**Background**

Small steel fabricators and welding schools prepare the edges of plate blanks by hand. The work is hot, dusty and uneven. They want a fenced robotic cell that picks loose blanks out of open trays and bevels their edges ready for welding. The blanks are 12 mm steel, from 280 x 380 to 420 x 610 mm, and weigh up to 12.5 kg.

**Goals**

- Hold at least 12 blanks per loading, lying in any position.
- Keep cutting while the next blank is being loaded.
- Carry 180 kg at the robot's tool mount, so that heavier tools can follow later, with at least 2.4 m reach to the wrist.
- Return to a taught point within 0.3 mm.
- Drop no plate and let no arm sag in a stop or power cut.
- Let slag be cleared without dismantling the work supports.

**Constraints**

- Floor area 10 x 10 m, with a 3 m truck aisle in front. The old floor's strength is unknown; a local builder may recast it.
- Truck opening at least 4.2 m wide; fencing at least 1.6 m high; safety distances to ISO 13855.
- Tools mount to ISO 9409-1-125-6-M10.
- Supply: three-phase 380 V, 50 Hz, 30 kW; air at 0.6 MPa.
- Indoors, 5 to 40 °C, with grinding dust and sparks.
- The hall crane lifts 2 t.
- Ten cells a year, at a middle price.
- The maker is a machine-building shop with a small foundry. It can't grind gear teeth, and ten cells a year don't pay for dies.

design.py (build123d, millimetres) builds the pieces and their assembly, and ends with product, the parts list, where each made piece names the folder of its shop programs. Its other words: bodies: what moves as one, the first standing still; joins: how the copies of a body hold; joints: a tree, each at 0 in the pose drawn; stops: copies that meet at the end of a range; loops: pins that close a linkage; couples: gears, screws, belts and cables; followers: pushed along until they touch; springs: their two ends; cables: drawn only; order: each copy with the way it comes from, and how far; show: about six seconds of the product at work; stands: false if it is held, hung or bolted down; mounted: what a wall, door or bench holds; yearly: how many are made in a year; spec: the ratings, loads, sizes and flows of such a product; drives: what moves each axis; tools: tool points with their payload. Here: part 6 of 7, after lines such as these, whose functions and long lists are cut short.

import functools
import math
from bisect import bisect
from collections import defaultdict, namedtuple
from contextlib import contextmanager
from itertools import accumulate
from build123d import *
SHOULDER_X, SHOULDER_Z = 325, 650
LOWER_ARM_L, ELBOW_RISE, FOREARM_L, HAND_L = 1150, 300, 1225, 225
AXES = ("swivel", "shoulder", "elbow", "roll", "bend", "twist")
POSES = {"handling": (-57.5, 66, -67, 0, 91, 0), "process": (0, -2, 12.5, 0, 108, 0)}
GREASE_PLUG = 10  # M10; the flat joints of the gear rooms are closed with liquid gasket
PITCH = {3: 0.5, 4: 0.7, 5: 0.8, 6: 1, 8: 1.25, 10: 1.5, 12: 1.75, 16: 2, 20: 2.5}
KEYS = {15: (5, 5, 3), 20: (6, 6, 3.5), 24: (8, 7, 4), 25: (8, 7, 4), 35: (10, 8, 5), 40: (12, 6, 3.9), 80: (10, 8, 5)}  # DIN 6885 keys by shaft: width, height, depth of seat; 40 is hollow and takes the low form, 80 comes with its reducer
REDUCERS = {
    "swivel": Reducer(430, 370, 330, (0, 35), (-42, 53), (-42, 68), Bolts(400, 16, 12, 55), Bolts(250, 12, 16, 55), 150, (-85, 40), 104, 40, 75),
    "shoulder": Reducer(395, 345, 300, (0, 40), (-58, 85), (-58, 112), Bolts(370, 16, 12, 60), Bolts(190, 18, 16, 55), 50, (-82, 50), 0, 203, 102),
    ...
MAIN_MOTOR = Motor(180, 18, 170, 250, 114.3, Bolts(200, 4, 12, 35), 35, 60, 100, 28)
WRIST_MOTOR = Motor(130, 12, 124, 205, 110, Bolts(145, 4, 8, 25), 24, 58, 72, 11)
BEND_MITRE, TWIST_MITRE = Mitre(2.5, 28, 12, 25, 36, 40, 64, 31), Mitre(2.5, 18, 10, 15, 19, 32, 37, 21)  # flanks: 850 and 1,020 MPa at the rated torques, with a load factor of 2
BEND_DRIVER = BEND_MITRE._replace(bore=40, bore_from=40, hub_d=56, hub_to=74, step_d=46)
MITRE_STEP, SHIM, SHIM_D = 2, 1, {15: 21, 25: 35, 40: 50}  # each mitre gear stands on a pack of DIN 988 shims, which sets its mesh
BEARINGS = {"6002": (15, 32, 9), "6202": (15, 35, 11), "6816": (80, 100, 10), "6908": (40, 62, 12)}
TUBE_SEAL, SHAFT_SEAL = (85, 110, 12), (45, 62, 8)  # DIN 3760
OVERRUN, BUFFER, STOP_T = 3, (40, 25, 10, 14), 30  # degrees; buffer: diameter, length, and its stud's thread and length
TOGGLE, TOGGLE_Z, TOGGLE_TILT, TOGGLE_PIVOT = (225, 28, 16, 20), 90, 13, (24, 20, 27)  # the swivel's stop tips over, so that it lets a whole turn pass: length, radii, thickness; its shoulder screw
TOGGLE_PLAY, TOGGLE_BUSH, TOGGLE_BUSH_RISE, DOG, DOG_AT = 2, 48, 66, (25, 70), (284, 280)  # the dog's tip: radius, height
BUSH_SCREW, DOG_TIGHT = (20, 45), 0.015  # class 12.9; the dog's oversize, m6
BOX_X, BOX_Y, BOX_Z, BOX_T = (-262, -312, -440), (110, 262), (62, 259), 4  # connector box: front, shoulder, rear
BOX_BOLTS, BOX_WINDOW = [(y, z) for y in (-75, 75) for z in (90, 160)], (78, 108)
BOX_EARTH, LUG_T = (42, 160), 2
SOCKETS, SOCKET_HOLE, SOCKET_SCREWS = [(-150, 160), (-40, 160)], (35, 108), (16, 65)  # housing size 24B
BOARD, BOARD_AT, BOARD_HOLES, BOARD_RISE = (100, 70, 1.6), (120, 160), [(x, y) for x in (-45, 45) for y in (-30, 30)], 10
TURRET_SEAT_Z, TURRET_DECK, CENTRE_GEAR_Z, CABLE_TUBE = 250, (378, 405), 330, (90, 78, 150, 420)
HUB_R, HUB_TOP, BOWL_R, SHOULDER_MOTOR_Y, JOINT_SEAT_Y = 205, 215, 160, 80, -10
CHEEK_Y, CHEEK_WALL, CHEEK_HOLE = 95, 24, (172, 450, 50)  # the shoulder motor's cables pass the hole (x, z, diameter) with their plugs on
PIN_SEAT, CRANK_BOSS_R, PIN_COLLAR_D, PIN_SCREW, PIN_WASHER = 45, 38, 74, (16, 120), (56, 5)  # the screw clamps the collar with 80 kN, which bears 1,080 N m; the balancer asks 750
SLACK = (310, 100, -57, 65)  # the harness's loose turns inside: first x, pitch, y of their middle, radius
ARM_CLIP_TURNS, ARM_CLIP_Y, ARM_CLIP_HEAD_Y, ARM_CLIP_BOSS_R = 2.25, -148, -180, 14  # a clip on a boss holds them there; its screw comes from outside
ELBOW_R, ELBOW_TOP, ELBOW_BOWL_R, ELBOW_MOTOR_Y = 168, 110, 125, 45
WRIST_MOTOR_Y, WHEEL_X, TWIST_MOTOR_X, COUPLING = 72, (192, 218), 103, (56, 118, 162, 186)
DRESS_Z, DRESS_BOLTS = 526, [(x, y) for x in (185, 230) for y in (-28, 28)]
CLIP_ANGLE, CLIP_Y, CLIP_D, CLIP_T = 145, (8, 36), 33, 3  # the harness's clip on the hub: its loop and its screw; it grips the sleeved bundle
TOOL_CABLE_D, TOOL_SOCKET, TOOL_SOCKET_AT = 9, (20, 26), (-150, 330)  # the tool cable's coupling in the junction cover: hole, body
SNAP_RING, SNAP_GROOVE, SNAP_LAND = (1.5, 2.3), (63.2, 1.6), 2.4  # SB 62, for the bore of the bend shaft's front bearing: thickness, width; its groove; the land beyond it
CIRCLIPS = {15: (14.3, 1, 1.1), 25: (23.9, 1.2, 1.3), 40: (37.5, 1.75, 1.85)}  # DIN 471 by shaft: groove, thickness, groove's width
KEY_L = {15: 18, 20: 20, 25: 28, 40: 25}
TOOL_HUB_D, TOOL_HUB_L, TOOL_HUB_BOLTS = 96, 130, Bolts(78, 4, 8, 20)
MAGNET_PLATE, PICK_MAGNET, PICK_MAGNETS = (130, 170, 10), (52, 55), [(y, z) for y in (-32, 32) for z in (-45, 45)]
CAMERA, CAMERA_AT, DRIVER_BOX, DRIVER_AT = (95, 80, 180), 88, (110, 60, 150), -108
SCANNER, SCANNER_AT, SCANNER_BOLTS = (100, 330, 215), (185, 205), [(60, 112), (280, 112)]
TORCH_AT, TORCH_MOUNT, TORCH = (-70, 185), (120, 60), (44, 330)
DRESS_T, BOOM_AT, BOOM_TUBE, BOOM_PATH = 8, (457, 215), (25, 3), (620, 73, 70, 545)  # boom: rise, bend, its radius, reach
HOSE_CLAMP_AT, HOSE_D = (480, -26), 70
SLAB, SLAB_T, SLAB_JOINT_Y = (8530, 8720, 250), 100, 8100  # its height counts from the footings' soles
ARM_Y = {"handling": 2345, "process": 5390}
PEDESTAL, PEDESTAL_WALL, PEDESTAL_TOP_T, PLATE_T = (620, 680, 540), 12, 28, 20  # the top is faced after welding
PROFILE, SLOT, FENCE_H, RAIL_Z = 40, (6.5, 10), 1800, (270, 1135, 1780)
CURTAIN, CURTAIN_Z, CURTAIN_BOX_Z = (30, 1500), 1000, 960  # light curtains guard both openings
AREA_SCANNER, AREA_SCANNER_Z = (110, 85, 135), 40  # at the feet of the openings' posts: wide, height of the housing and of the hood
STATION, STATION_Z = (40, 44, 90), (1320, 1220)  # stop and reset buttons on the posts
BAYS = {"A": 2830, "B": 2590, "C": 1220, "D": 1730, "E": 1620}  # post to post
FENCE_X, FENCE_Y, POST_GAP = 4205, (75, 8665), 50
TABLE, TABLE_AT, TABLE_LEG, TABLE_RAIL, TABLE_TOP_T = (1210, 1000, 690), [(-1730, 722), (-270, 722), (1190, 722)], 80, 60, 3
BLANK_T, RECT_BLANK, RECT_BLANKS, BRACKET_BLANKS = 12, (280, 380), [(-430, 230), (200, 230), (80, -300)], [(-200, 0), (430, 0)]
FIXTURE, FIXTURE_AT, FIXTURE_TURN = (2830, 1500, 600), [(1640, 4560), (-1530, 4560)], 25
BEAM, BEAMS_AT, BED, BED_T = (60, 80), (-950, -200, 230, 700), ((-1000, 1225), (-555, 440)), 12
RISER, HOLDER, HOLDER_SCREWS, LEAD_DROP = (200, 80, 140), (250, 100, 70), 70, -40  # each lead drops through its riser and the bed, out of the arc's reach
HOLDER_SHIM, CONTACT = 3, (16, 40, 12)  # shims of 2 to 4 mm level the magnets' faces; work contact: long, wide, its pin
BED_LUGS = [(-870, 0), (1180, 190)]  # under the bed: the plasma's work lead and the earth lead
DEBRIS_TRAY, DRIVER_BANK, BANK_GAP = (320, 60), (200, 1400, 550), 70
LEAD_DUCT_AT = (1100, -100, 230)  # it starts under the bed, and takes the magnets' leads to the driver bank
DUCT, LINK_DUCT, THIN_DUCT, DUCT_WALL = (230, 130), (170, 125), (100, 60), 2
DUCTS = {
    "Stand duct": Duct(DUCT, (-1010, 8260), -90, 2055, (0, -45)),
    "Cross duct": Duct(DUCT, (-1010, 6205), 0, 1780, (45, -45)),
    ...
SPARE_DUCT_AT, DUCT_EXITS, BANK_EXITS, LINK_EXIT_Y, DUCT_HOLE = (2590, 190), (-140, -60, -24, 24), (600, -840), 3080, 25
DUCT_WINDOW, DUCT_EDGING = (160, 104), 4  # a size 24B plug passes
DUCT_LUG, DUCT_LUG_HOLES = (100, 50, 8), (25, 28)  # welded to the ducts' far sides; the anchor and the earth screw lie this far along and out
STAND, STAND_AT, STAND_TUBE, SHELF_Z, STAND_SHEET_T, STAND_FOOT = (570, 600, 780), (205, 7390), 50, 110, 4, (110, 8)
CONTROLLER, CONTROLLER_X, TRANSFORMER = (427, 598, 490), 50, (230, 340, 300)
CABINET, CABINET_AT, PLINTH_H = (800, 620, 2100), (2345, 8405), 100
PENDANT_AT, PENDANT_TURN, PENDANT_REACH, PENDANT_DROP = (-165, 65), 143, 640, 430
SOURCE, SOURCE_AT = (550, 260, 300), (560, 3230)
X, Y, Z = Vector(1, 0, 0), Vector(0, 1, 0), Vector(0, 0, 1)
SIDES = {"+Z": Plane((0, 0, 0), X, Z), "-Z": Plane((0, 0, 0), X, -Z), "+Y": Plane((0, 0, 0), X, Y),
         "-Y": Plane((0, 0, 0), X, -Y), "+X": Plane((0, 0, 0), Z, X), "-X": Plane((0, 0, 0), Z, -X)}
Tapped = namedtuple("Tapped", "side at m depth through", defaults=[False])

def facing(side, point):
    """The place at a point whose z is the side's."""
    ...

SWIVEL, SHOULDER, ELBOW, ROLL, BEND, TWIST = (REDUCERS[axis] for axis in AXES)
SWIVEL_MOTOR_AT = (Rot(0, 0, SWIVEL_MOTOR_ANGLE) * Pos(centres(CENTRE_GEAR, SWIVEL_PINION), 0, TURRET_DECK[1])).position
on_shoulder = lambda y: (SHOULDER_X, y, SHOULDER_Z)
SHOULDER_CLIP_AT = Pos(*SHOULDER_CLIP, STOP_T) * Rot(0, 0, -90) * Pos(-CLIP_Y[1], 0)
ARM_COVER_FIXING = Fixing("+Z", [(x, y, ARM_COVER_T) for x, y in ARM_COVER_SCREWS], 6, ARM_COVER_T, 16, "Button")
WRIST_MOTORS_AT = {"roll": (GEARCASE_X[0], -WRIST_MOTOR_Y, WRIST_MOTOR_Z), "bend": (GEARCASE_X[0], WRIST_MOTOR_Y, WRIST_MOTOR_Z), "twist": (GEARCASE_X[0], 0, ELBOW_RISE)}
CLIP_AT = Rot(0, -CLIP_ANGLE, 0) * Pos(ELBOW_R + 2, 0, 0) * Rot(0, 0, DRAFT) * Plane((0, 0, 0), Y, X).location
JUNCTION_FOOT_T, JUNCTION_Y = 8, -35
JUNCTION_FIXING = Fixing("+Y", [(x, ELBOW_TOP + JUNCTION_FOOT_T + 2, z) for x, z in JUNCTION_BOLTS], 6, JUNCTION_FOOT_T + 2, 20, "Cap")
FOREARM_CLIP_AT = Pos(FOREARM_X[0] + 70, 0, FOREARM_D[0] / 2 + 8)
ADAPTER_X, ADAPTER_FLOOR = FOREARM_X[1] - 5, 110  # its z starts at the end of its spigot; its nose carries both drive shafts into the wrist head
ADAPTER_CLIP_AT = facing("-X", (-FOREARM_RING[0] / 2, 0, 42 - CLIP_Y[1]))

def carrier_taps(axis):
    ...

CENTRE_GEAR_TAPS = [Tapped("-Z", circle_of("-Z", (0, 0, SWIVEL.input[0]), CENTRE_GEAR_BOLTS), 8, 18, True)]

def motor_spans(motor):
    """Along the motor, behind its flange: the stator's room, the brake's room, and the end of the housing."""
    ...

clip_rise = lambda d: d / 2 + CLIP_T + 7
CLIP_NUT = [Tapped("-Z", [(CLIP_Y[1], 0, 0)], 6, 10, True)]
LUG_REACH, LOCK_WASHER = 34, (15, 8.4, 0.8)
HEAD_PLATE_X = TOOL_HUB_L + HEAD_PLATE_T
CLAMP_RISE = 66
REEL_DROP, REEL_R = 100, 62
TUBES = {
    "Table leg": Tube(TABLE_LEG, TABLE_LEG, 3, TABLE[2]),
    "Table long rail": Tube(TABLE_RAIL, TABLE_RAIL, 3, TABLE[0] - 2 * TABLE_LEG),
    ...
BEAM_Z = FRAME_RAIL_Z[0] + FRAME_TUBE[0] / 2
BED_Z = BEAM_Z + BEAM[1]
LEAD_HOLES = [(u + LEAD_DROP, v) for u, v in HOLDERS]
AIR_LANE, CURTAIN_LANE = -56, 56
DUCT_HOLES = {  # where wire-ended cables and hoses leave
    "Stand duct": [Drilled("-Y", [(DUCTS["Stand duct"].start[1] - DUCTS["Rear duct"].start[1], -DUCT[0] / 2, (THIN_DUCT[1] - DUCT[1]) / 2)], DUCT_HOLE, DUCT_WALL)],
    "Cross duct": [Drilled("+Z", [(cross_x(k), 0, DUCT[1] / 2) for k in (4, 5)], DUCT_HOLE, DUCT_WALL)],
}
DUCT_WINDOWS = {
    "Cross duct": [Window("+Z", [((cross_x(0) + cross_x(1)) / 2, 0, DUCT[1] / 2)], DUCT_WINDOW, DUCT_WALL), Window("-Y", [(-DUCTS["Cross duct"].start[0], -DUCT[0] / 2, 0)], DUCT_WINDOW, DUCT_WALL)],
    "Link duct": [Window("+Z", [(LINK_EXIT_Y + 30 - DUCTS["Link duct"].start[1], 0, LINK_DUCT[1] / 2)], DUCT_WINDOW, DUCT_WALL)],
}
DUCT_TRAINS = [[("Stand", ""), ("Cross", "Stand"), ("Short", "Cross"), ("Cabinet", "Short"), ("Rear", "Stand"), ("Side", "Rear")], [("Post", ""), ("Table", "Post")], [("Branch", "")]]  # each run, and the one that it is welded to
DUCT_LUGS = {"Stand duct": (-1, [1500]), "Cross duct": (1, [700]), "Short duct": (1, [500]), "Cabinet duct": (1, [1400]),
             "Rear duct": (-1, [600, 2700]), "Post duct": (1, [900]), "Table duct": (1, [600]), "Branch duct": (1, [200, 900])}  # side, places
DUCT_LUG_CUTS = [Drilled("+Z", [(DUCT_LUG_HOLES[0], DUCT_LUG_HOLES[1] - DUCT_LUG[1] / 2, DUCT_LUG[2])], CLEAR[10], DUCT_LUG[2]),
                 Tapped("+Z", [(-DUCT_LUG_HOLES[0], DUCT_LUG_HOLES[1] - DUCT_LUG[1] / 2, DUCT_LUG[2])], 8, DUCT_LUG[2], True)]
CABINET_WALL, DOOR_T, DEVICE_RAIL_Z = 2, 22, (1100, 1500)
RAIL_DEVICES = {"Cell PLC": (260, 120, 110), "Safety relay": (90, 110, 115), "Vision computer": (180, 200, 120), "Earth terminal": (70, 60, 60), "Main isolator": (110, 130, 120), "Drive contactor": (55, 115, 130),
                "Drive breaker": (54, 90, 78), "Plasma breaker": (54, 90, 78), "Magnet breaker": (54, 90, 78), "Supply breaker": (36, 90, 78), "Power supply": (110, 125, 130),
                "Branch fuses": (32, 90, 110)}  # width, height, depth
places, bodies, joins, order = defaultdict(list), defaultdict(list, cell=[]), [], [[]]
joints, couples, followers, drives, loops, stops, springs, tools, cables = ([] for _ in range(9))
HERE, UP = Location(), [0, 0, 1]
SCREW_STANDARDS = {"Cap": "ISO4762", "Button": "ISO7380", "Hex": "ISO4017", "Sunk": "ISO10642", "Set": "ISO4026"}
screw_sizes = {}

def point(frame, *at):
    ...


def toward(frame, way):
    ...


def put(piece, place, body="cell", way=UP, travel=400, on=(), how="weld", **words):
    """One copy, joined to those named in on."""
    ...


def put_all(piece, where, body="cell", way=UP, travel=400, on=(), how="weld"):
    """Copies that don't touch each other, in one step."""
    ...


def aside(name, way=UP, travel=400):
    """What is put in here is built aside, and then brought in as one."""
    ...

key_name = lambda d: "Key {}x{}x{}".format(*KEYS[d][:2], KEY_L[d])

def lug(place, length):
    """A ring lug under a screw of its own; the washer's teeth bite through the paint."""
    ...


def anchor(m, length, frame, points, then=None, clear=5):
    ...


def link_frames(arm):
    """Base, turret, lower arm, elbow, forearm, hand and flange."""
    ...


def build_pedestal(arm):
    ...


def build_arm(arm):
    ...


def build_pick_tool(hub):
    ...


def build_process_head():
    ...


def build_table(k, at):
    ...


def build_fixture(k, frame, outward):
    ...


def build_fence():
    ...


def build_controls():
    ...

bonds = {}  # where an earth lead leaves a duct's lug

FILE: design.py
def build_ducts():
    """The runs are welded into trains, set down and anchored; those that carry mains are bonded to the earth terminal."""
    at = lambda run, start=None, lift=0: Pos(*(start or run.start), SLAB[2] + lift + run.section[1] / 2) * Rot(0, 0, run.heading)
    hole = lambda k: DUCT_LUG_CUTS[k].at[0]

    def fix(name, lugs, **way_in):
        anchor(10, 70, HERE, [point(place, *hole(0)) for place in lugs], **way_in)
        if name in ("Cabinet duct", "Cross duct", "Link duct"):
            bonds[name] = lugs[-1] * Pos(*hole(1)) * Rot(0, 0, 180)
            lug(bonds[name], 10)

    def lugs_of(name, place):
        (w, h), (side, spots) = DUCTS[name].section, DUCT_LUGS.get(name, (0, []))
        return [place * Pos(x, 0, -h / 2) * Rot(0, 0, 90 - 90 * side) * Pos(0, (w + DUCT_LUG[1]) / 2) for x in spots]

    def line_openings(name, place, laid):
        for f in DUCT_HOLES.get(name, ()):
            inward = name == "Stand duct"  # the rear duct ends against this wall
            mouths = [place * facing(f.side, p) * (Pos(0, 0, -DUCT_WALL) * Rot(180, 0, 0) if inward else HERE) for p in f.at]
            put_all("Duct grommet", mouths, way=toward(mouths[0], Z), travel=10, on=[laid], how="press")
        for f in DUCT_WINDOWS.get(name, ()):
            mouth = place * facing(f.side, f.at[0])
            put("Duct edging", mouth, way=toward(mouth, Z), travel=10, on=[laid], how="press")

    runs, spare = {name: at(run) for name, run in DUCTS.items()}, at(DUCTS["Branch duct"]._replace(heading=90), SPARE_DUCT_AT)
    trains = [[(f"{word} duct", runs[f"{word} duct"], f"{before} duct") for word, before in train] for train in DUCT_TRAINS] + [[("Branch duct", spare, "")]]
    for k, train in enumerate(trains, 1):
        laid = {}
        with aside(f"duct train {k}", travel=150):
            for name, place, before in train:
                laid[name] = put(name, place, travel=150, on=[laid[before]] if laid else [])
                if lugs := lugs_of(name, place):
                    put_all("Duct lug", lugs, way=toward(lugs[0], Y), travel=20, on=[laid[name]])
            for name, place, before in train:
                line_openings(name, place, laid[name])
        for name, place, before in train:
            if lugs := lugs_of(name, place):
                fix(name, lugs)
    run, feet, lugs = DUCTS["Link duct"], [], []
    for y in (300, run.length - 300):
        foot_at = Pos(-TUBES["Duct foot"].length / 2, run.start[1] + y, SLAB[2])
        lugs.append(foot_at * Pos(-DUCT_LUG[1] / 2, 0) * Rot(0, 0, 90))
        with aside(f"duct foot {len(lugs)}", travel=40):
            feet.append(put("Duct foot", foot_at * Pos(0, 0, RISER[2] / 2)))
            put("Duct lug", lugs[-1], way=[-1, 0, 0], travel=20, on=feet[-1:])
    fix("Link duct", lugs, then=X * -900, clear=60)
    with aside("link duct", [0, -1, 0], 3300):
        line_openings("Link duct", at(run, lift=RISER[2]), put("Link duct", at(run, lift=RISER[2]), on=feet))


put("Slab", HERE)
for arm_name in ARM_Y:
    build_pedestal(arm_name)
hubs = [build_arm(arm_name) for arm_name in ARM_Y]
build_pick_tool(hubs[0])
REEL_AT = build_process_head()
build_controls()
build_ducts()
FIXTURES = [Pos(*at, SLAB[2]) * Rot(0, 0, 90 - way * FIXTURE_TURN) for at, way in zip(FIXTURE_AT, (1, -1))]
for number, fixture_at, outer_side in zip((1, 2), FIXTURES, (-1, 1)):
    build_fixture(number, fixture_at, outer_side)
for number, table_at in enumerate(TABLE_AT, 1):
    build_table(number, table_at)
build_fence()


# ================================================================ cables
# Supply rails
#   380 V 63 A  works supply, main isolator; all links ahead of a branch breaker are 16 mm2 singles. Behind two contactors in series: the transformer with both controllers'
#               drives (20 A breaker) and the plasma source (32 A). Ahead of them: both driver banks (16 A, with 30 mA earth leakage trip) and the 24 V supply (6 A).
#               The magnets hold without current, so a stop drops no blank
#   earth       works earth, earth terminal; a core in every mains and motor cable, and a lug on each arm's base, each fixture's bed and the ducts that carry mains
#   0.6 MPa     works air, in at the side duct, to each pedestal's filter regulator and valve; one feeds the plasma source, the other purges the scanner's window
#   540 V DC    each controller's link, to its six amplifiers
#   24 V 20 A   cabinet's power supply, through branch fuses of 2 to 6 A: PLC, safety relay with its guards, vision computer, operator panel and both controllers' computers,
#               which stay up through any stop, and feed air valves, camera, scanner and magnet driver
#   24 V 6 A    each controller's brake supply
#   3.6 V       each battery board, through the signal socket to the six encoders
# Loads
#   swivel, shoulder and elbow motors   amplifiers 1 to 3, 60 A peak (the shoulder asks 55), and brake outputs 1 to 3: 11 mm cable, 4 x 4 + 2 x 1 mm2, from the power socket
#   roll, bend and twist motors         amplifiers 4 to 6, 18 A peak, and brake outputs 4 to 6: 9 mm cable, 4 x 1.5 + 2 x 0.75 mm2, from the power socket
#   encoders                            the controller's serial inputs 1 to 6: 6 mm cable, three screened pairs, from the signal socket
#   camera, magnet driver, scanner      vision computer and PLC: 9 mm tool cable, 24 V and Ethernet, from the signal socket; from the elbow on it is a coiled cable on a plug
#   pick magnets                        the magnet driver: 5 mm leads; holding magnets: their driver bank, 6 mm leads in glass-fibre sleeves, under the bed
#   torch                               the plasma source: 16 mm lead, in the 70 mm hose; the arc returns through blank, sprung contact, brass shim, plated riser, bed and a 25 mm2 work lead
#   plasma source, driver banks         their breakers: 18 and 14 mm cables, 4 x 6 and 4 x 2.5 mm2; the PLC switches them through 8 mm control cables
#   air valves                          a controller output each: 5 mm cable from the signal plug
#   stop buttons and guards             the safety relay, on two channels: 6 to 10 mm cables. An 8 mm cable of its own takes both stops to each controller's safety board
# Stops
#   emergency    four buttons: on the panel, on both posts of the front opening, and inside. The arms brake, then both contactors drop
#   protective   light curtains and area scanners. The arms brake and lose torque, the arc goes out, and the mains stay on.
#                Whoever has been inside presses the reset button there, and then the one at the front or the key on the panel
#   The trays stand too near the front curtain for an arm to stop, so two scanners watch the floor 2,600 out from it. ISO 13855: 1,600 mm/s x 0.85 s + 1,160 = 2,520.
#   The controllers keep arms and tools behind the curtains, and 1,700 from the rear one; a third scanner watches the floor inside that door
# Places in the harness's section (across, up, diameter): each axis's power cable and encoder cable, and the tool cable.
HARNESS = {"swivel": ((21, 0, 11), (0, -19, 6)), "shoulder": ((-21, 0, 11), (0, 19, 6)), "elbow": ((0, 0, 11), (12.5, 0, 6)), "roll": ((7.5, 7.5, 9), (0, 12.5, 6)),
           "bend": ((-7.5, 7.5, 9), (-12.5, 0, 6)), "twist": ((-7.5, -7.5, 9), (0, -12.5, 6)), "tool": ((7.5, -7.5, 9),)}
DOWN = [0, 0, -1]
# The shoulder draws out 482 over its range, and the turns below the lower arm's clip hold 720; the elbow draws 553, and those above it hold 640.
ARM_TURNS = [((SLACK[0] + SLACK[1] * k / 4, SLACK[2] - SLACK[3] * math.sin(t := k * math.pi / 2), -SLACK[3] * math.cos(t)), (0.25 * (k != 4 * ARM_CLIP_TURNS), -math.cos(t), math.sin(t))) for k in range(18)]
COIL_R, COIL_TURNS = 30, 7  # each of the tool cable's two coils gives 1,050: the roll draws 540, bend and twist together 1,000
EARTH, AIR = "#9ab81e plastic", "#2f6fb8 plastic"
AIR_INLET, AIR_OUTLET, VALVE_INLET, VALVE_OUTLET = (-62, 0, 35), (62, 0, 35), (-55, 12, 22), (0, -4, 22)
Station = namedtuple("Station", "body at way")


def via(body, frame, *rows):
    """Stations from rows (place, direction) in a frame."""
    return [Station(body, Vector(point(frame, *at)), Vector(toward(frame, Vector(way).normalized()))) for at, way in rows]


def cable(d, stations, finish="black rubber"):
    cables.append({"d": d, "finish": finish, "through": [[body, [round(v, 2) for v in at], [round(v, 4) for v in way]] for body, at, way in stations]})


def strand(stations, across, u, v):
    """One cable of a bundle, u and v off its middle line; across is the way of u at the first station."""
    out = []
    for before, here in zip(stations[:1] + stations, stations):
        turn = before.way.cross(here.way)
        if turn.length > 1e-6:
            across = across.rotate(Axis((0, 0, 0), turn), before.way.get_angle(here.way))
        out.append(here._replace(at=here.at + across * u + here.way.cross(across) * v))
    return out


def round_joint(frame, r, y, start, end, first, second):
    """Stations on an arc about a joint's y, from the angle start down to end; the first half is carried by one link, the rest by the next."""
    count = max(1, round((start - end) / 40))
    return [station for k in range(count) for station in via(first if 2 * k < count else second, frame * Rot(0, k * (start - end) / count - start, 0), ((r, y, 0), DOWN))]


def coiled(body, frame, start, end):
    """Stations on a coil between two points."""
    span = Vector(end) - Vector(start)
    axis, count = Plane(start, Z.cross(span), span).location, 4 * COIL_TURNS
    return [station for k in range(count + 1) for station in via(body, frame * axis * Rot(0, 0, 90 * k), ((COIL_R, 0, span.length * k / count), (0, 2 * math.pi * COIL_R * COIL_TURNS, span.length)))]


def clipped(body, place, d, way=1):
    """Stations through a clip's loop."""
    return via(body, place, *[((CLIP_Y[0] + way * x, 0, clip_rise(d)), X * way) for x in (-12, 12)])


def wire_arm(arm):
    f0, f1, f2, f3, f4, f5, f6 = link_frames(arm)
    q, (turret, lower, elbow, forearm, hand, flange) = POSES[arm], (f"{arm} {link}" for link in ("turret", "lower arm", "elbow housing", "forearm", "hand", "flange"))
    in_base = (((-110, -85, 85), (1, -1, -0.3)), ((30, -135, 70), X), ((135, -20, 60), Y), ((60, 75, 65), (-1, 0, 0.2)))  # a loose turn, which takes the swivel's twist
    to_turret = via("cell", f0, ((BOX_X[0] - 10, 0, BOX_WINDOW[1]), X), ((-215, 0, BOX_WINDOW[1]), X), *in_base, ((0, 0, 165), Z)) + via(turret, f1, ((0, 0, CABLE_TUBE[3] + 10), Z))
    shoulder_clip = f1 * facing("-Y", on_shoulder(JOINT_SEAT_Y)) * Pos(0, 0, SHOULDER.flange[1]) * SHOULDER_CLIP_AT
    to_elbow = (to_turret + via(turret, f1, ((62, -68, 490), (1, -1, 0))) + clipped(turret, shoulder_clip, CLIP_D, -1)
                + round_joint(f1 * Pos(SHOULDER_X, 0, SHOULDER_Z), 203, -98, 180, 128 - q[1], turret, lower)
                + via(lower, f2, ((160, -96, 112), (0.6, 0, -0.8)), ((245, -86, 30), (0.75, 0.2, -0.6)), *ARM_TURNS, ((800, -112, 58), X), ((LOWER_ARM_L - 280, -98, 25), (1, 0.2, -0.3)), ((LOWER_ARM_L - 215, -76, 18), (0.9, 0.2, 0.3)))
                + round_joint(f3, 180, -72, 241 + q[2], 175, lower, elbow) + via(elbow, f3, ((-184, -62, 70), (0.2, 0.5, 1))) + clipped(elbow, f3 * CLIP_AT, CLIP_D))
    to_junction = to_elbow + via(elbow, f3, ((-160, 52, 165), (0, 0.1, 1)), ((-160, 30, 235), Z))

    def plugs(frame, body, motor):
        """Where the power cable and the encoder cable end."""
        end = motor_spans(motor)[2]
        return via(body, frame, ((motor.body / 2 + 20, 0, end + 42), -X), ((0.25 * motor.side + 14, 0, end - 14), -X))

    def over_top(y):
        return via(elbow, f3, ((-95, y, 345), (1, 0, 0.6)), ((-72, y * 1.2, 520), Z)), via(elbow, f3, ((-100, y * 0.7, 355), (1, 0, 0.6)), ((-80, y, 490), Z))

    swivel_at = f1 * Pos(SWIVEL_MOTOR_AT) * Rot(180, 0, -90)
    through_cheek = lambda dx: via(turret, f1, ((70 + dx, 90, 480), (0.8, 1, -0.3)), ((CHEEK_HOLE[0] + dx, 165, CHEEK_HOLE[1]), Y), ((CHEEK_HOLE[0] + dx, HUB_TOP + 5, CHEEK_HOLE[1]), Y))
    branches = {
        "swivel": (to_turret, [via(turret, swivel_at, ((x, 95, z), (0.4, -1, -0.3))) for x, z in ((140, -150), (100, -215))], plugs(swivel_at, turret, MAIN_MOTOR)),
        "shoulder": (to_turret, [through_cheek(4), through_cheek(-6.5)], plugs(f1 * facing("-Y", on_shoulder(SHOULDER_MOTOR_Y)) * Rot(0, 0, 180), turret, MAIN_MOTOR)),
        "elbow": (to_elbow, [via(elbow, f3, ((x, 70, 100), (-0.1, 1, -0.3)), ((x, 165, 55), (0, 1, -0.6))) for x in (-170, -183)], plugs(f3 * facing("-Y", (0, ELBOW_MOTOR_Y, 0)) * Rot(0, 0, 180), elbow, MAIN_MOTOR)),
        "roll": (to_junction, over_top(-30), plugs(f3 * facing("+X", WRIST_MOTORS_AT["roll"]), elbow, WRIST_MOTOR)),
        "bend": (to_junction, over_top(60), plugs(f3 * facing("+X", WRIST_MOTORS_AT["bend"]), elbow, WRIST_MOTOR)),
        "twist": (to_junction, [via(elbow, f3, ((-112, -5, 245), (0.6, -1, 0)), ((-85, -90, 245), (0.3, -1, 0)), ((-48, -150, 275), (1, 0, 1))), via(elbow, f3, ((-115, 0, 260), (0.6, -1, 0)), ((-92, -75, 258), -Y), ((-88, -105, 280), Z))],
                  plugs(f3 * facing("+X", (TWIST_MOTOR_X, 0, ELBOW_RISE)) * Rot(0, 0, 90), elbow, WRIST_MOTOR)),
    }
    across, inner_end = Vector(toward(f0, Y)), BOX_X[2] - BOX_T + 22
    socket = lambda k, row: via("cell", f0, ((inner_end, SOCKETS[k][0], SOCKETS[k][1] + 12 * (row - 3)), X))
    for row, (axis, (trunk, ways, ends)) in enumerate(branches.items()):
        for k, (u, v, d) in enumerate(HARNESS[axis]):
            cable(d, socket(k, row) + strand(trunk, across, u, v) + ways[k] + [ends[k]])
    (u, v, d), = HARNESS["tool"]
    side = -1 if arm == "handling" else 1
    tool_end = ((TOOL_HUB_L - DRIVER_BOX[0], DRIVER_AT, 0), X) if arm == "handling" else ((HEAD_PLATE_X, SCANNER_AT[0], SCANNER_AT[1] + 30), X)
    at_socket = lambda y: via(elbow, f3, ((TOOL_SOCKET_AT[0], JUNCTION_Y + y, TOOL_SOCKET_AT[1]), -Y))
    cable(d, socket(1, 6) + strand(to_junction, across, u, v) + at_socket(16))
    cable(TOOL_CABLE_D, at_socket(-22) + via(elbow, f3, ((-135, -190, 300), (0.3, -1, -0.4))) + coiled(elbow, f3, (-60, -215, 300), (200, -215, 300)) + via(elbow, f3, ((300, -170, 375), (1, 1, 0.4)))
          + clipped(forearm, f4 * FOREARM_CLIP_AT, TOOL_CABLE_D) + via(forearm, f4, ((660, -92, 0), (1, 0, -0.5))) + clipped(forearm, f4 * facing("+X", (ADAPTER_X, 0, 0)) * ADAPTER_CLIP_AT, TOOL_CABLE_D)
          + coiled(forearm, f4, (1010, 110 * side, -125), (1190, 200 * side, -115)) + via(flange, f6, ((-45, tool_end[0][1] * 1.5, tool_end[0][2] - 25), X), tool_end))
    board = (BOX_X[2] + BOARD_RISE + BOARD[2] - BOX_T, BOARD_AT[0] - 30, BOARD_AT[1])
    cable(5, via("cell", f0, (board, X), ((-375, 30, 175), -Y), ((inner_end, SOCKETS[1][0] + 12, SOCKETS[1][1] + 24), -X)))
    earth_lug = (BOX_X[0] - BOX_T - 5.5, BOX_EARTH[0], BOX_EARTH[1] + LUG_REACH)
    cable(5, via("cell", f0, (earth_lug, Z), ((-330, -30, 235), (-1, -1, 0)), ((inner_end, SOCKETS[0][0], SOCKETS[0][1] + 45), -X)), EARTH)
    return [via("cell", f0, ((BOX_X[2] - BOX_T - 16, y, z), X)) for y, z in SOCKETS]


def wire_pick_tool():
    tool = link_frames("handling")[6]
    cable(7, via("handling flange", tool, ((80, DRIVER_AT + DRIVER_BOX[1] / 2, 62), Y), ((80, 20, 66), Y), ((95, 120, 84), (0.5, 1, 0.2)), ((175, 160, 70), X), ((205, CAMERA_AT + CAMERA[1] / 2, 60), -Y)))
    for y, z in PICK_MAGNETS:
        lead = via("handling flange", tool, ((95, DRIVER_AT - DRIVER_BOX[1] / 2, z / 3 + y / 6), -Y), ((150, -165, z / 3 + y / 6), X), ((300, y / 2 - 20, z), X))
        cable(5, lead + via("magnet head", tool, ((545, y, 2.2 * z), X), ((580, y, z + math.copysign(PICK_MAGNET[0] / 2, z)), (0, 0, -z))))


def wire_torch():
    f0, f1, f2, f3, f4, f5, f6 = link_frames("process")
    elbow, clamp_z = "process elbow housing", DRESS_Z + DRESS_T + CLAMP_RISE
    hose_end = via("process forearm", f4, ((1150, -100, 635), (-0.3, 0, 1)))
    cable(HOSE_D, via("process flange", f6, ((TOOL_HUB_L - 30, TORCH_AT[0], TORCH_AT[1] + 85), Z), ((-40, -100, 490), (-1, 0, 0.35)))
          + via("process hand", f5, ((-290, -100, 560), (-1, 0, -0.2))) + via("process forearm", f4, ((1385, -100, 365), (-0.7, 0, 0.7))) + hose_end)
    cable(HOSE_D + 14, via("process forearm", f4, ((1180, -100, 545), (-0.36, 0, 1))) + hose_end)  # its cuff
    sleeve = via(elbow, f3, *[((x, HOSE_CLAMP_AT[1], clamp_z), -X) for x in (HOSE_CLAMP_AT[0] + 30, 0)])
    cable(16, hose_end + via(elbow, f3, ((850, -60, 800), (-1, 0, -0.7))) + sleeve[:1])
    cable(45, sleeve)
    down_arm = sleeve[1:] + via(elbow, f3, ((-180, -200, 400), DOWN)) + via("process lower arm", f2, ((800, -260, -40), -X), ((380, -330, -170), -X)) + via("cell", HERE, ((-480, 5000, SLAB[2] + 400), DOWN))
    cable(16, down_arm + via("cell", HERE, ((-300, 4600, SLAB[2] + 8), -Y), ((-150, 3950, SLAB[2] + 90), -Y), ((0, 3400, SLAB[2] + 8), (1, -1, 0)), ((SOURCE_AT[0] - SOURCE[0] / 2, SOURCE_AT[1], SLAB[2] + 80), X)))
    return down_arm, hose_end


def dress_process_arm(down_arm, hose_end):
    """The scanner's purge air, which runs with the torch's lead, and the rope from which their hose hangs."""
    frames = link_frames("process")
    cable(6, strand(down_arm, Vector(toward(frames[3], Y)), -12, 0) + via("cell", HERE, ((-250, 4700, SLAB[2] + 24), X), ((330, 4700, SLAB[2] + 3), X), ((590, 5100, SLAB[2] + 130), (0, 1, 0.5)))
          + via("cell", places["Air valve"][1], (VALVE_OUTLET, Y)), AIR)
    cable(6, via("process flange", frames[6], ((TOOL_HUB_L - 30, TORCH_AT[0] + 22, TORCH_AT[1] + 72), Y), ((HEAD_PLATE_X, SCANNER_AT[0] - 70, SCANNER_AT[1] + 60), X)), AIR)
    cable(4, via("process elbow housing", REEL_AT, ((REEL_R - 10, 0, -REEL_DROP - 30), toward(REEL_AT.inverse(), -Z))) + [hose_end[0]._replace(way=Vector(-1, 0, -0.6).normalized())], "steel")


def wire_fixture(frame, to_source):
    """Each holding magnet's lead drops through its riser, and runs under the bed, clear of its windows, into the lead duct."""
    for k, (u, v) in enumerate(sorted(LEAD_HOLES, key=lambda spot: spot[1])):
        lane, z = LEAD_DUCT_AT[1] + 10 * (k // 3 - 3), LEAD_DUCT_AT[2] + 10 * (k % 3 - 1)
        across = [((u, (v + lane) / 2, z + 25), (0, lane - v, -25))] * (abs(v - lane) > 100)
        cable(6, via("cell", frame, ((u, v, BED_Z + BED_T + RISER[2] + HOLDER_SHIM), DOWN), ((u, v, BEAM_Z - 10), DOWN), *across, ((u + 65, lane, z), X), ((FIXTURE[0] / 2 + BANK_GAP + 12, lane, z), X)))
    ((u, v), (w, other)), z = BED_LUGS, BED_Z - 5.5
    cable(10, via("cell", frame, ((u, v - LUG_REACH, z), -Y), ((u, v - 110, 290), DOWN), ((u - 200, v - 110, 130), (-1, 0, -0.5)), ((-1500, v - 110, 5), -X)) + to_source)
    cable(6, via("cell", frame, ((w + LUG_REACH, other, z), X), ((w + 90, other + 40, 235), DOWN), ((FIXTURE[0] / 2 + 90, 240, 70), X)), EARTH)


LINK_Z = SLAB[2] + RISER[2] + LINK_DUCT[1] / 2


def into_link_duct(x):
    return ((x, DUCTS["Cross duct"].start[1] - DUCT[0] / 2, SLAB[2] + DUCT[1] / 2), -Y), ((x, ARM_Y["process"] + 370, LINK_Z), -Y)

def wire_cell(handling, process):
    floor, (sx, sy), (cx, cy) = SLAB[2], STAND_AT, CABINET_AT
    on_floor = lambda *rows: via("cell", HERE, *rows)
    rear, stand_run, cross_run = sx + CONTROLLER_X - CONTROLLER[0] / 2, DUCTS["Stand duct"].start, DUCTS["Cross duct"].start
    for k, (plug, d) in enumerate(zip(process + handling, (28, 16, 28, 16))):  # each controller's power and signal cable
        lane, x, z = 30 * k - 45, DUCT_EXITS[k], floor + 65
        way = on_floor(((rear, sy + 60 * k, floor + STAND[2] + 120 + CONTROLLER[2] * (k // 2)), -X), ((rear - 170, sy + 60 * k, floor + 650), DOWN), ((-420, 7900 + lane, floor + 12), (-0.6, 1, 0)),
                       ((-800, 8420 + lane, z), -X), ((stand_run[0] - lane, stand_run[1], z), -Y), ((stand_run[0] - lane, cross_run[1] + 90, z), -Y), ((cross_run[0] + 90, cross_run[1] - lane, z), X))
        if k < 2:
            way += on_floor(((x - 80, cross_run[1] - lane, z - 25), X), ((x, cross_run[1], floor + DUCT[1]), Z), ((x, cross_run[1] - 60, floor + 500), (0, -0.3, 1)))
        else:
            way += on_floor(((x - 100, cross_run[1] - lane, z), X), *into_link_duct(x), ((x, LINK_EXIT_Y + 100, LINK_Z - 30), -Y),
                            ((x, LINK_EXIT_Y, LINK_Z + LINK_DUCT[1] / 2), Z), ((plug[0].at.X, LINK_EXIT_Y - 60, floor + 520), (0, -0.3, 1)))
        cable(d, way + plug)
    for (power, (signal,)), valve_at in zip((handling, process), places["Air valve"]):
        cable(5, [signal._replace(at=signal.at + Z * 25, way=-signal.way)] + via("cell", valve_at, ((470, 250, -60), (0.2, -0.6, 1)), ((170, 12, 22), -X), ((88, 12, 22), -X)))

    def terminal(piece, end, shift=0, copy=0, arrives=False):
        """On the top (1) or the bottom (-1) of a rail device."""
        return point(places[piece][copy], shift, -40, end * RAIL_DEVICES[piece][1] / 2), Z * (-end if arrives else end)

    def from_upper_row(piece, shift):
        start = terminal(piece, -1, shift)
        return start, ((start[0][0], cy + 60, floor + DEVICE_RAIL_Z[0] + 140), DOWN), ((start[0][0], cy + 60, floor + 900), DOWN)

    leave = lambda k: [((cx - 260, cy + 30 * k - 60, floor + PLINTH_H + 60), DOWN), ((cx - CABINET[0] / 2 - 10, cy + 30 * k - 60, floor + 35), -X)]
    enter = lambda x: [((cx + x, SLAB[1], floor + 12), -Y), ((cx + x, cy + 240, floor + 30), -Y), ((cx + x, cy + 130, floor + 160), Z)]
    cable(22, on_floor(*enter(-270), terminal("Main isolator", -1, arrives=True)))
    cable(8, on_floor(*enter(-240), *[(at, Z) for at, way in from_upper_row("Earth terminal", 0)[::-1]]), EARTH)
    cabinet_run, z = DUCTS["Cabinet duct"], floor + 65
    mouth, bend_x = cabinet_run.start[0] + cabinet_run.length, cabinet_run.start[0]

    def into_cross_duct(start, lane, drop):
        return on_floor(*start, ((cx - 225, cy + lane, floor + PLINTH_H + 60), DOWN), ((cx - 130, cy + lane, floor + 30), X),
                        ((cx + CABINET[0] / 2 + 10, cy + lane, floor + 30), X), ((cx + 600 + lane, cy - 300, floor + 9), -Y), ((cx + 600 + lane, cabinet_run.start[1] + 300, floor + 9), -Y),
                        ((mouth, cabinet_run.start[1] - lane, z), -X), ((bend_x + 90, cabinet_run.start[1] - lane, z), -X), ((bend_x + lane, cabinet_run.start[1] - 90, z), -Y),
                        ((bend_x + lane, cross_run[1] + 90, z), -Y), ((bend_x - 90, cross_run[1] - lane, z - drop), -X))

    def to_stand(start, lane):
        """Through all four large ducts, along the top of the last two, and out at the far end."""
        high = z + 38
        return into_cross_duct(start, lane, -38) + on_floor(((cross_run[0] + 90, cross_run[1] - lane, high), -X), ((stand_run[0] - lane, cross_run[1] + 90, high), Y), ((stand_run[0] - lane, stand_run[1], high), Y),
                                                            ((-790, 8400 + lane / 2, z), X), ((-400, 7950 + lane / 2, floor + 35), (0.6, -1, 0)))

    cable(18, to_stand([terminal("Drive breaker", -1)], -70) + on_floor(((sx - 130, sy + 420, floor + 200), (0.4, -1, 0.2)), ((sx - 60, sy + TRANSFORMER[1] / 2, floor + 230), -Y)))
    for k in range(2):  # each controller's mains; its cables for the cycle's signals and the cameras' network, for both stops, and for its computer's 24 V
        y, height = sy - 60 - 50 * k, floor + STAND[2] + 120 + CONTROLLER[2] * k
        cable(14, on_floor(((sx - TRANSFORMER[0] / 2, y, floor + 300), -X), ((rear - 170, y, floor + 650), Z), ((rear, y, height), X)))
        for n, (d, start) in enumerate(((8, from_upper_row("Cell PLC", 20 * k)), (8, from_upper_row("Safety relay", 30 + 10 * k)), (6, [terminal("Branch fuses", -1, 12 * k - 6)]))):
            y = sy + 220 + 20 * n
            cable(d, to_stand(start, 10 * (2 * n + k) - 50) + on_floor(((rear - 170 - 10 * k, y, floor + 650), Z), ((rear, y, height), X)))
    for k, x in enumerate(BANK_EXITS):  # each driver bank's mains and control cable
        side = 1 - 2 * k
        for d, start, off in ((14, [terminal("Magnet breaker", -1, 20 * k - 10)], -4), (8, from_upper_row("Cell PLC", -40 - 20 * k), 7)):
            way = into_cross_duct(start, 25 * k + 15 + off, 35 * k)
            way += on_floor(((x + 60, cross_run[1] + 75 * k + off, z - 35 * k), -X), ((x, cross_run[1] + off, floor + DUCT[1]), Z), ((x + 200 * side, cross_run[1] + 60 + off, floor + 170), (side, 0.2, -0.2)))
            cable(d, way + via("cell", FIXTURES[k], *[((FIXTURE[0] / 2 + 150 + 2 * off, side * (DRIVER_BANK[1] / 2 + out), up), (0, -side, 0)) for out, up in ((180, 40), (0, 130))]))
    for d, start, y, below in ((18, [terminal("Plasma breaker", -1)], LINK_EXIT_Y + 80, 45), (8, from_upper_row("Cell PLC", -80), LINK_EXIT_Y + 55, 25)):  # the plasma source's
        cable(d, into_cross_duct(start, 65 + below / 5, 35) + on_floor(((100, cross_run[1] - 20, z - 30), -X), *into_link_duct(3), ((3, y + 100, LINK_Z - below), -Y),
                                                                      ((3, y, LINK_Z + LINK_DUCT[1] / 2), Z), ((SOURCE_AT[0] - SOURCE[0] / 2, y + 20, floor + 275 - below), X)))

    at_lug = lambda name, way: via("cell", bonds[name], ((LUG_REACH, 0, LOCK_WASHER[2] + 5.5), X * way))
    bond_at = bonds["Cabinet duct"].position
    cable(8, on_floor(*from_upper_row("Earth terminal", 20), *leave(0), ((cx - CABINET[0] / 2 - 90, cy - 300, floor + 4), -Y), ((bond_at.X - 200, bond_at.Y + 100, floor + 4), -Y)) + at_lug("Cabinet duct", -1), EARTH)
    cable(8, at_lug("Cross duct", 1) + on_floor(((-440, cross_run[1] + 150, floor + 90), Z), ((-470, cross_run[1] + 90, floor + DUCT[1] + 16), -Y), ((-500, cross_run[1] - 110, floor + DUCT[1] + 16), -Y), ((-560, 5920, floor + 4), -Y), ((-580, 4900, floor + 4), -Y), ((-260, 4700, floor + 4), X)) + at_lug("Link duct", -1), EARTH)

    under = lambda piece, copy: (point(Pos(places[piece][copy].position), 0, (PROFILE + CURTAIN[0]) / 2, 3 - CURTAIN[1] / 2), Z)
    on_post = lambda piece, copy, z, way, y=0: via("cell", places[piece][copy], ((PROFILE / 2 + 22, y, z), way))
    station_end = STATION[2] / 2 - 2
    table_run, post_run, thin_z, arm_y = DUCTS["Table duct"], DUCTS["Post duct"], floor + 20, ARM_Y["handling"]
    to_posts = ([((-PEDESTAL[0] / 2, arm_y + 50, floor + 160), -X), ((-420, arm_y - 80, floor + 80), (-0.2, -1, -0.3)), ((-440, 2075, floor + 110), (0.6, -1, 0)), ((table_run.start[0] + table_run.length, table_run.start[1], floor + 45), -X),
                 ((table_run.start[0] + 40, table_run.start[1], thin_z), -X), ((post_run.start[0], table_run.start[1] - 40, thin_z), -Y), ((*post_run.start, thin_z), -Y)],
                [((0, arm_y - PEDESTAL[1] / 2 - 30, floor + 150), -Y), ((60, 1800, floor + 5), -Y), ((900, 1000, floor + 5), X), ((2100, 1000, floor + 5), X), ((2440, 1560, floor + 5), (1, 1, 0)), ((SPARE_DUCT_AT[0], SPARE_DUCT_AT[1] + DUCTS["Branch duct"].length, thin_z), -Y), ((*SPARE_DUCT_AT, thin_z), -Y)])
    for k, (piece, way) in enumerate((("Curtain emitter", -1), ("Curtain receiver", 1))):  # a cable to each front post leaves through the handling arm's pedestal; it is split at the scanner's plug
        x, side = CURTAIN_LANE + 5.5 * way, -way * (AREA_SCANNER[0] / 2 - 2)
        cable(10, into_cross_duct(from_upper_row("Safety relay", 12 * k - 38), 82 + 11 * k, 35) + on_floor(((x + 70, cross_run[1] - 50, z - 30), -X), *into_link_duct(x), ((x, DUCTS["Link duct"].start[1], LINK_Z), -Y), *to_posts[k])
              + on_post("Area scanner", k, 30, Y * way, side))
        cable(6, on_post("Area scanner", k, 65, Y * -way, side) + on_floor(under(piece, 0)))
        cable(6, on_post("Area scanner", k, 50, Y * way, -side) + via("cell", Pos(places["Stop station"][k].position), *[((-26 * way, -26, z), Z) for z in (-1050, -200)])
              + on_post(*(("Stop station", 0), ("Reset button", 0))[k], -station_end, Z))
    for k in range(2):
        cable(6, on_post("Reset button", k, station_end, Z) + on_post("Stop station", k + 1, -station_end, Z))
    inside = places["Reset button"][1].position
    cable(8, on_floor(*from_upper_row("Safety relay", -14), ((cx - 225, cy + 50, floor + PLINTH_H + 60), DOWN), ((cx + CABINET[0] / 2 + 10, cy + 50, floor + 30), X), ((FENCE_X - 260, cy + 140, floor + 4), X),
                      ((FENCE_X - 95, cy - 100, floor + 4), -Y), ((FENCE_X - 95, inside.Y + 200, floor + 4), -Y), ((FENCE_X - 42, inside.Y, floor + 200), Z)) + on_post("Reset button", 1, -station_end, Z))
    box = lambda x, y: (point(places["Curtain box"][0], x, y, -28), Z)
    cable(10, on_floor(*from_upper_row("Safety relay", -4), *leave(2), ((places["Curtain box"][0].position.X + 110, FENCE_Y[1] - 180, floor + 250), Z), box(-70, -130)))
    for k, piece in enumerate(("Curtain emitter", "Curtain receiver")):
        x, y = places[piece][1].position.X - 70, FENCE_Y[1]
        cable(6, on_floor((box(-70, -90 + 30 * k)[0], DOWN), ((x, y - 40, floor + 190), (0, 1, -0.5)), ((x + 10, y + 30, floor + 150), (1, 0.6, 0.3)), under(piece, 1)))
    cable(6, on_floor((box(-70, -155)[0], DOWN)) + on_post("Area scanner", 2, 50, Y, 2 - AREA_SCANNER[0] / 2))
    for piece, x in (("Safety relay", 10), ("Cell PLC", -10)):  # on through the support arm to the stop button and the screen
        cable(8, on_floor(terminal(piece, 1), ((cx + PENDANT_AT[0] + x, cy + PENDANT_AT[1], floor + CABINET[2] - 16), Z)))
    for poles, (first, first_end, first_copy), (second, second_end, second_copy) in (  # the cabinet's own wiring
            (3, ("Main isolator", 1, 0), ("Drive contactor", 1, 0)), (3, ("Drive contactor", -1, 0), ("Drive contactor", -1, 1)), (3, ("Drive contactor", 1, 1), ("Drive breaker", 1, 0)),
            (3, ("Drive breaker", 1, 0), ("Plasma breaker", 1, 0)), (3, ("Main isolator", 1, 0), ("Magnet breaker", 1, 0)), (2, ("Magnet breaker", 1, 0), ("Supply breaker", 1, 0))):
        for pole in range(poles):
            shift = 18 * pole - 9 * (poles - 1)
            cable(8, on_floor(terminal(first, first_end, shift, first_copy), terminal(second, second_end, shift, second_copy, True)))
    for d, start, end in ((6, ("Supply breaker", -1), ("Power supply", -1)), (7, ("Power supply", 1, 30), ("Branch fuses", 1, -12)),
                          (5, ("Branch fuses", 1, 10), ("Vision computer", -1, 50)), (5, ("Branch fuses", 1, 3), ("Safety relay", -1, 22)), (5, ("Branch fuses", 1, -4), ("Cell PLC", -1, 110)),
                          (5, ("Safety relay", -1, 6), ("Drive contactor", 1, 24)), (5, ("Safety relay", -1, 14), ("Drive contactor", 1, -24, 1)),
                          (5, ("Safety relay", 1, -30), ("Cell PLC", 1, 60)), (6, ("Vision computer", -1, -60), ("Cell PLC", -1, 80))):
        cable(d, on_floor(terminal(*start), terminal(*end, arrives=True)))


def wire_air():
    floor, side_run, rear_run, stand_run, cross_run = SLAB[2], *(DUCTS[name + " duct"] for name in ("Side", "Rear", "Stand", "Cross"))
    (x0, y0), (x1, y1), z = side_run.start, cross_run.start, floor + THIN_DUCT[1] / 2
    for k, (arm_y, unit_at, valve_at) in enumerate(zip(ARM_Y.values(), places["Air unit"], places["Air valve"])):
        lane = 11 * k - 5.5
        x = AIR_LANE + lane
        leaves = [((x, DUCTS["Link duct"].start[1], LINK_Z), -Y)] if k == 0 else [((x, arm_y + 200, LINK_Z), -Y), ((100, arm_y, LINK_Z + 60), (1, -0.6, 0.2))]
        cable(10, via("cell", HERE, ((x0 + lane, y0 - side_run.length, z), Y), ((x0 + lane, y0 - 50, z), Y), ((x0 + 50, y0 - lane, z), X), ((rear_run.start[0], y0 - lane, z), X),
                      ((x1 - 40 - lane, y0 - 90, z), -Y), ((x1 - 40 - lane, y1 + 20, z), -Y), ((x1 + 40, y1 - 60 - lane, z), X), ((x - 70, y1 - 50 - lane, z + 20), X), *into_link_duct(x), *leaves,
                      ((PEDESTAL[0] / 2, arm_y - 50, floor + 275), X)) + via("cell", unit_at, ((0, -130, 130), -X), ((-130, -70, 70), Y), (AIR_INLET, X)), AIR)
        cable(10, via("cell", unit_at, (AIR_OUTLET, X)) + via("cell", valve_at, (VALVE_INLET, X)), AIR)
    cable(10, via("cell", places["Air valve"][0], (VALVE_OUTLET, -Y)) + via("cell", HERE, ((400, 2560, floor + 180), Y), ((210, 3020, floor + 130), (-0.4, 1, 0)), ((SOURCE_AT[0] - SOURCE[0] / 2, SOURCE_AT[1] - 90, floor + 130), X)), AIR)


base_plugs = [wire_arm(arm_name) for arm_name in ARM_Y]
wire_pick_tool()
torch_lead = wire_torch()
wire_cell(*base_plugs)
wire_air()
dress_process_arm(*torch_lead)
for fixture_at, side in zip(FIXTURES, (1, -1)):
    wire_fixture(fixture_at, via("cell", HERE, *[((100, 3180, SLAB[2] + 5), X)] * (side < 0), ((SOURCE_AT[0] + side * SOURCE[0] / 2, SOURCE_AT[1] - 50, SLAB[2] + 40), -X * side)))

# ================================================================ the list of pieces
BLUE, TEAL, WHITE, GREY, SLATE, BLACK = "#27487f paint", "#1f5a62 paint", "#f2f2f0 paint", "#8b8c8a paint", "#7f8399 paint", "#161616 paint"
STEEL, ALLOY, GEAR_STEEL = "mild steel S235", "aluminium 6061-T6", "alloy steel 42CrMo4"
MADE = [  # material, finish, pieces
    ("ductile iron", BLUE, ["Base", "Turret"]),
    ("aluminium A356", BLUE, ["Lower arm", "Elbow housing", "Forearm", "Wrist head", "Hand", "Gear cover"]),
    (ALLOY, BLUE, ["Wrist adapter", "Motor spacer", "Bend cover"]),
    (STEEL, BLUE, ["Box wall", "Box lid", "Connector panel", "Motor guard"]),
    ("wear steel 450 HB", BLUE, ["Shoulder stop", "Elbow stop", "Swivel toggle"]),
    ("PA12", BLUE, ["Arm cover", "Junction cover"]),
    (GEAR_STEEL, "steel", ["Centre gear", "Swivel pinion", "Wrist pinion", "Roll wheel", "Bend wheel", "Hand gear"]),
    (GEAR_STEEL, "steel", ["Bend shaft", "Cross shaft", "Balancer pin", "Cartridge", "Head cartridge", "Tool flange"]),
    ("hardened shaft steel", "steel", ["Twist shaft"]),
    ("brass C260", "brass", ["Holder shim"]),
    ("structural steel S355", "zinc steel", ["Bolt ring", "Neck ring"]),
    (STEEL, "zinc steel", ["Cable tube", "Stem", "Plunger", "Holder riser"]),
    ("FR4", "green", ["Battery board"]),
    ("spring steel", "steel", ["Float spring"]),
    (ALLOY, "aluminium", ["Tool hub", "Magnet plate", "Head plate"]),
    (STEEL, WHITE, ["Camera bracket", "Dress plate", "Boom", "Fence foot", "Tray deck", "Fixture beam", "Fixture foot", "Debris tray", "Brush block", "Duct foot", "Duct lug", *DUCTS,
                    "Stand leg", "Stand long rail", "Stand short rail", "Stand foot", "Stand top", "Stand shelf", "Stack plate"]),
    (STEEL, TEAL, ["Pedestal top", "Pedestal foot", "Pedestal front", "Pedestal side", "Pedestal rib", "Floor pad", "Table leg", "Table long rail", "Table short rail", "Tray runner", "Tray block"]),
    (STEEL, GREY, ["Fixture leg", "Fixture long rail", "End skirt", "Slag pan", "Long slag pan", "Pan side", "Lead duct"]),
    (STEEL, "#827d78 paint", ["Side skirt"]),
    (STEEL, "#959a9a paint", ["Far skirt"]),
    (STEEL, "#dcdcdc paint", ["Table top"]),
    (STEEL, SLATE, ["Fixture end rail", "Side chute", "End chute", "Side guard", "End guard"]),
    (STEEL, "#b4b4b2 paint", ["Fixture bed"]),
    (STEEL, BLACK, ["Tray long rim", "Tray short rim"]),
    (STEEL, "#e6e040 paint", ["Datum post"]),
    ("aluminium 6063-T6", "#a4a8b8 paint", ["Fence post", *[f"Fence rail {bay}" for bay in BAYS]]),
    ("PC", "#94490a plastic", [f"Fence screen {bay}" for bay in BAYS]),
]
pieces = {name: {"folder": name.lower().replace(" ", "_"), "material": material, "finish": finish} for material, finish, names in MADE for name in names}
pieces["Far chute"] = {**pieces["Side chute"], "finish": pieces["Side skirt"]["finish"]}
for name, finish, grams in (("Plain blank", "#fafafa paint", 10000), ("Bracket blank", "#dedede paint", 12500)):
    pieces[name] = {"bought": f"{name.lower()} of {BLANK_T} mm steel plate, the user's work", "material": STEEL, "finish": finish, "grams": grams, "prop": True}


def buy(name, what, finish, material, kg, taps=(), male=False):
    threads = [{"male": male, "d": f.m, "pitch": PITCH[f.m], "from": list(Vector(p)), "to": list(Vector(p) - SIDES[f.side].z_dir * f.depth)} for f in taps for p in f.at]
    pieces[name] = {"bought": what, "finish": finish, "material": material, "grams": round(1000 * kg, 1), **({"threads": threads} if threads else {})}


for axis_name, size in zip(AXES, ("400C hollow", "700N", "500N", "155C hollow", "100N", "60N")):
    unit, part = REDUCERS[axis_name], axis_name.capitalize() + " reducer "
    what = f"cycloidal reducer, size {size}, ratio {unit.ratio}, with angular contact main bearings, lip seal and O-ring"
    buy(part + "case", what, BLUE, "steel", 0.3 * unit.kg)
    buy(part + "carrier", what, "steel", "steel", 0.59 * unit.kg, carrier_taps(axis_name))
    buy(part + "input", what, "steel", "steel", (0.07 if unit.hollow else 0.015) * unit.kg, CENTRE_GEAR_TAPS if axis_name == "swivel" else ())
    buy(part + "bearing", what, "steel", "bearing steel 100Cr6", 0.03 * unit.kg)
    buy(part + "seal", what, "black rubber", "rubber FKM", 0.001 * unit.kg)
    buy(part + "O-ring", what, "black rubber", "rubber NBR", 0.00003 * unit.spigot_d)
for part, unit, what in (("Main motor ", MAIN_MOTOR, "AC servo motor 5 kW, 32 N m, 4000 rpm, 400 V, with shaft seal, 24 V brake 45 N m and 20 bit absolute encoder"),
                         ("Wrist motor ", WRIST_MOTOR, "AC servo motor 2 kW, 12.7 N m, 3200 rpm, 400 V, with shaft seal, 24 V brake 16 N m and 20 bit absolute encoder")):
    for word, finish, share in (("stator", BLUE, 0.585), ("rotor", "steel", 0.29), ("bearing", "steel", 0.015), ("brake", "blackened steel", 0.09), ("encoder", BLUE, 0.02)):
        buy(part + word, what, finish, "steel", share * unit.kg)
for part in ("cylinder", "rod"):
    buy("Balancer " + part, "gas spring balancer, 28 to 34 kN over 100 mm of its 125 mm stroke, with charging valve and spherical bearings in both eyes", BLUE if part == "cylinder" else "chrome", "steel", 15 if part == "cylinder" else 5)
for name, gear, kg in (("Bend driving gear", BEND_DRIVER, 0.4), ("Bend mitre gear", BEND_MITRE, 0.35), ("Twist mitre gear", TWIST_MITRE, 0.11)):
    buy(name, f"mitre gear m{gear.module}, {gear.teeth} teeth, case-hardened and lapped, bore {gear.bore} F7 with keyway {KEYS[gear.bore][0]}", "steel", "steel", kg)
for part in ("cup", "rollers"):
    buy("Needle bearing " + part, "needle roller bearing HK2016-2RS, sealed and greased", "steel", "steel", 0.0075)
for d in KEY_L:
    buy(key_name(d), f"parallel key DIN 6885 A {key_name(d)[4:]}" + ", low form" * (d == BEND_DRIVER.bore), "steel", "steel", math.prod(KEYS[d][:2]) * KEY_L[d] * 7.4e-6)
for d, (groove, t, width) in CIRCLIPS.items():
    buy(f"Circlip {d}", f"circlip DIN 471 {d}x{t}", "blackened steel", "spring steel", d ** 2 * 3.5e-6)
    buy(f"Shim {d}", f"pack of shim rings DIN 988 {d}x{SHIM_D[d]}, about {SHIM} thick, chosen at assembly", "steel", "spring steel", (SHIM_D[d] ** 2 - d ** 2) * 6.2e-6)
buy("Snap ring 62", "snap ring for bores SB 62, {} x {}".format(*SNAP_RING), "blackened steel", "spring steel", 0.005)
buy("Shaft seal", "radial shaft seal DIN 3760 {}x{}x{}".format(*SHAFT_SEAL), "black rubber", "rubber FKM", 0.015)
buy("Buffer", "rubber buffer {} x {} with M{} stud".format(*BUFFER), "black rubber", "rubber NR", 0.06, [Tapped("+Z", [(0, 0, 0)], *BUFFER[2:])], True)
buy("Stop bush", f"polyurethane stop bush {TOGGLE_BUSH} x {TOGGLE[3]} on a steel sleeve for M{BUSH_SCREW[0]}", "black plastic", "TPU", 0.06)
buy("Shoulder screw", f"shoulder screw {TOGGLE_PIVOT[0]} x {TOGGLE[3] + TOGGLE_PLAY}, M{TOGGLE_PIVOT[1]}", "blackened steel", "steel", 0.25, [Tapped("+Z", [(0, 0, 0)], *TOGGLE_PIVOT[1:])], True)
buy("Pin washer", "large washer DIN 440 R for M16", "zinc steel", "steel", 0.09)
pieces["Pin nut"] = {"bought": f"ISO4032 M{PIN_SCREW[0]}"}  # set with thread lock
buy("Tube seal", "radial shaft seal DIN 3760 {}x{}x{}".format(*TUBE_SEAL), "black rubber", "rubber NBR", 0.06)
buy("Harness grip", "split cable entry grommet with strain relief, for a 78 mm hole", "black rubber", "rubber NBR", 0.05)
buy("Cheek bush", f"split cable entry grommet for a {CHEEK_HOLE[2]} mm hole", "black rubber", "rubber NBR", 0.05)
buy("Duct grommet", "cable grommet for a 25 mm hole", "black rubber", "rubber NBR", 0.001)
buy("Lead grommet", "heat-proof cable grommet for a 13.5 mm hole", "black rubber", "silicone", 0.002)
buy("Duct edging", "edge protector for a {} x {} opening".format(*DUCT_WINDOW), "black rubber", "rubber EPDM", 0.02)
for d, kg in ((CLIP_D, 0.06), (TOOL_CABLE_D, 0.02)):
    buy(f"Cable clip {d}", f"rubber-lined cable clamp, {d} mm", "zinc steel", "steel", kg)
buy("Nut clip", f"rubber-lined cable clamp, {CLIP_D} mm, with M6 nut", "zinc steel", "steel", 0.07, CLIP_NUT)
buy("Tool socket", "keyed panel coupling with plug for 24 V and Ethernet, for a 20 mm hole", "black plastic", "PA6-GF30", 0.03)
buy("Lock washer", "toothed lock washer DIN 6798 A 8.4", "zinc steel", "spring steel", 0.0008)
buy("Cable lug", "tubular cable lug for M8", "tin", "copper", 0.012)
for fixing in (ARM_COVER_FIXING, JUNCTION_FIXING):
    buy(f"Sleeve M{fixing.m}x{fixing.grip}", f"knurled compression limiter sleeve for M{fixing.m}, {fixing.grip} long", "brass", "brass C360", 0.00024 * fixing.grip)
pieces["Grease plug"] = {"bought": f"ISO4026 M{GREASE_PLUG}x{GREASE_PLUG}"}  # set with thread sealant
buy("Coupling", "metal bellows coupling 60 N m with clamp hubs, bores 24 and 20 with keyways", "blackened steel", "steel", 0.5)
buy("Base socket", "keyed heavy-duty connector housing, size 24B, with 70 A, 25 A and signal modules", GREY, "aluminium A380", 0.3)
for ring in ("inner", "outer"):
    pieces.update({f"Bearing {size} {ring} ring": {"bought": f"BEARING {size}"} for size in ("6002", "6202")})
    for size, kg in (("6816", 0.075), ("6908", 0.055)):
        buy(f"Bearing {size} {ring} ring", "ball bearing {}-2RS, {} x {} x {}".format(size, *BEARINGS[size]), "steel", "bearing steel 100Cr6", kg)
pieces.update({name: {"bought": f"{SCREW_STANDARDS[kind]} M{m}x{length}"} for name, (kind, m, length) in screw_sizes.items()})
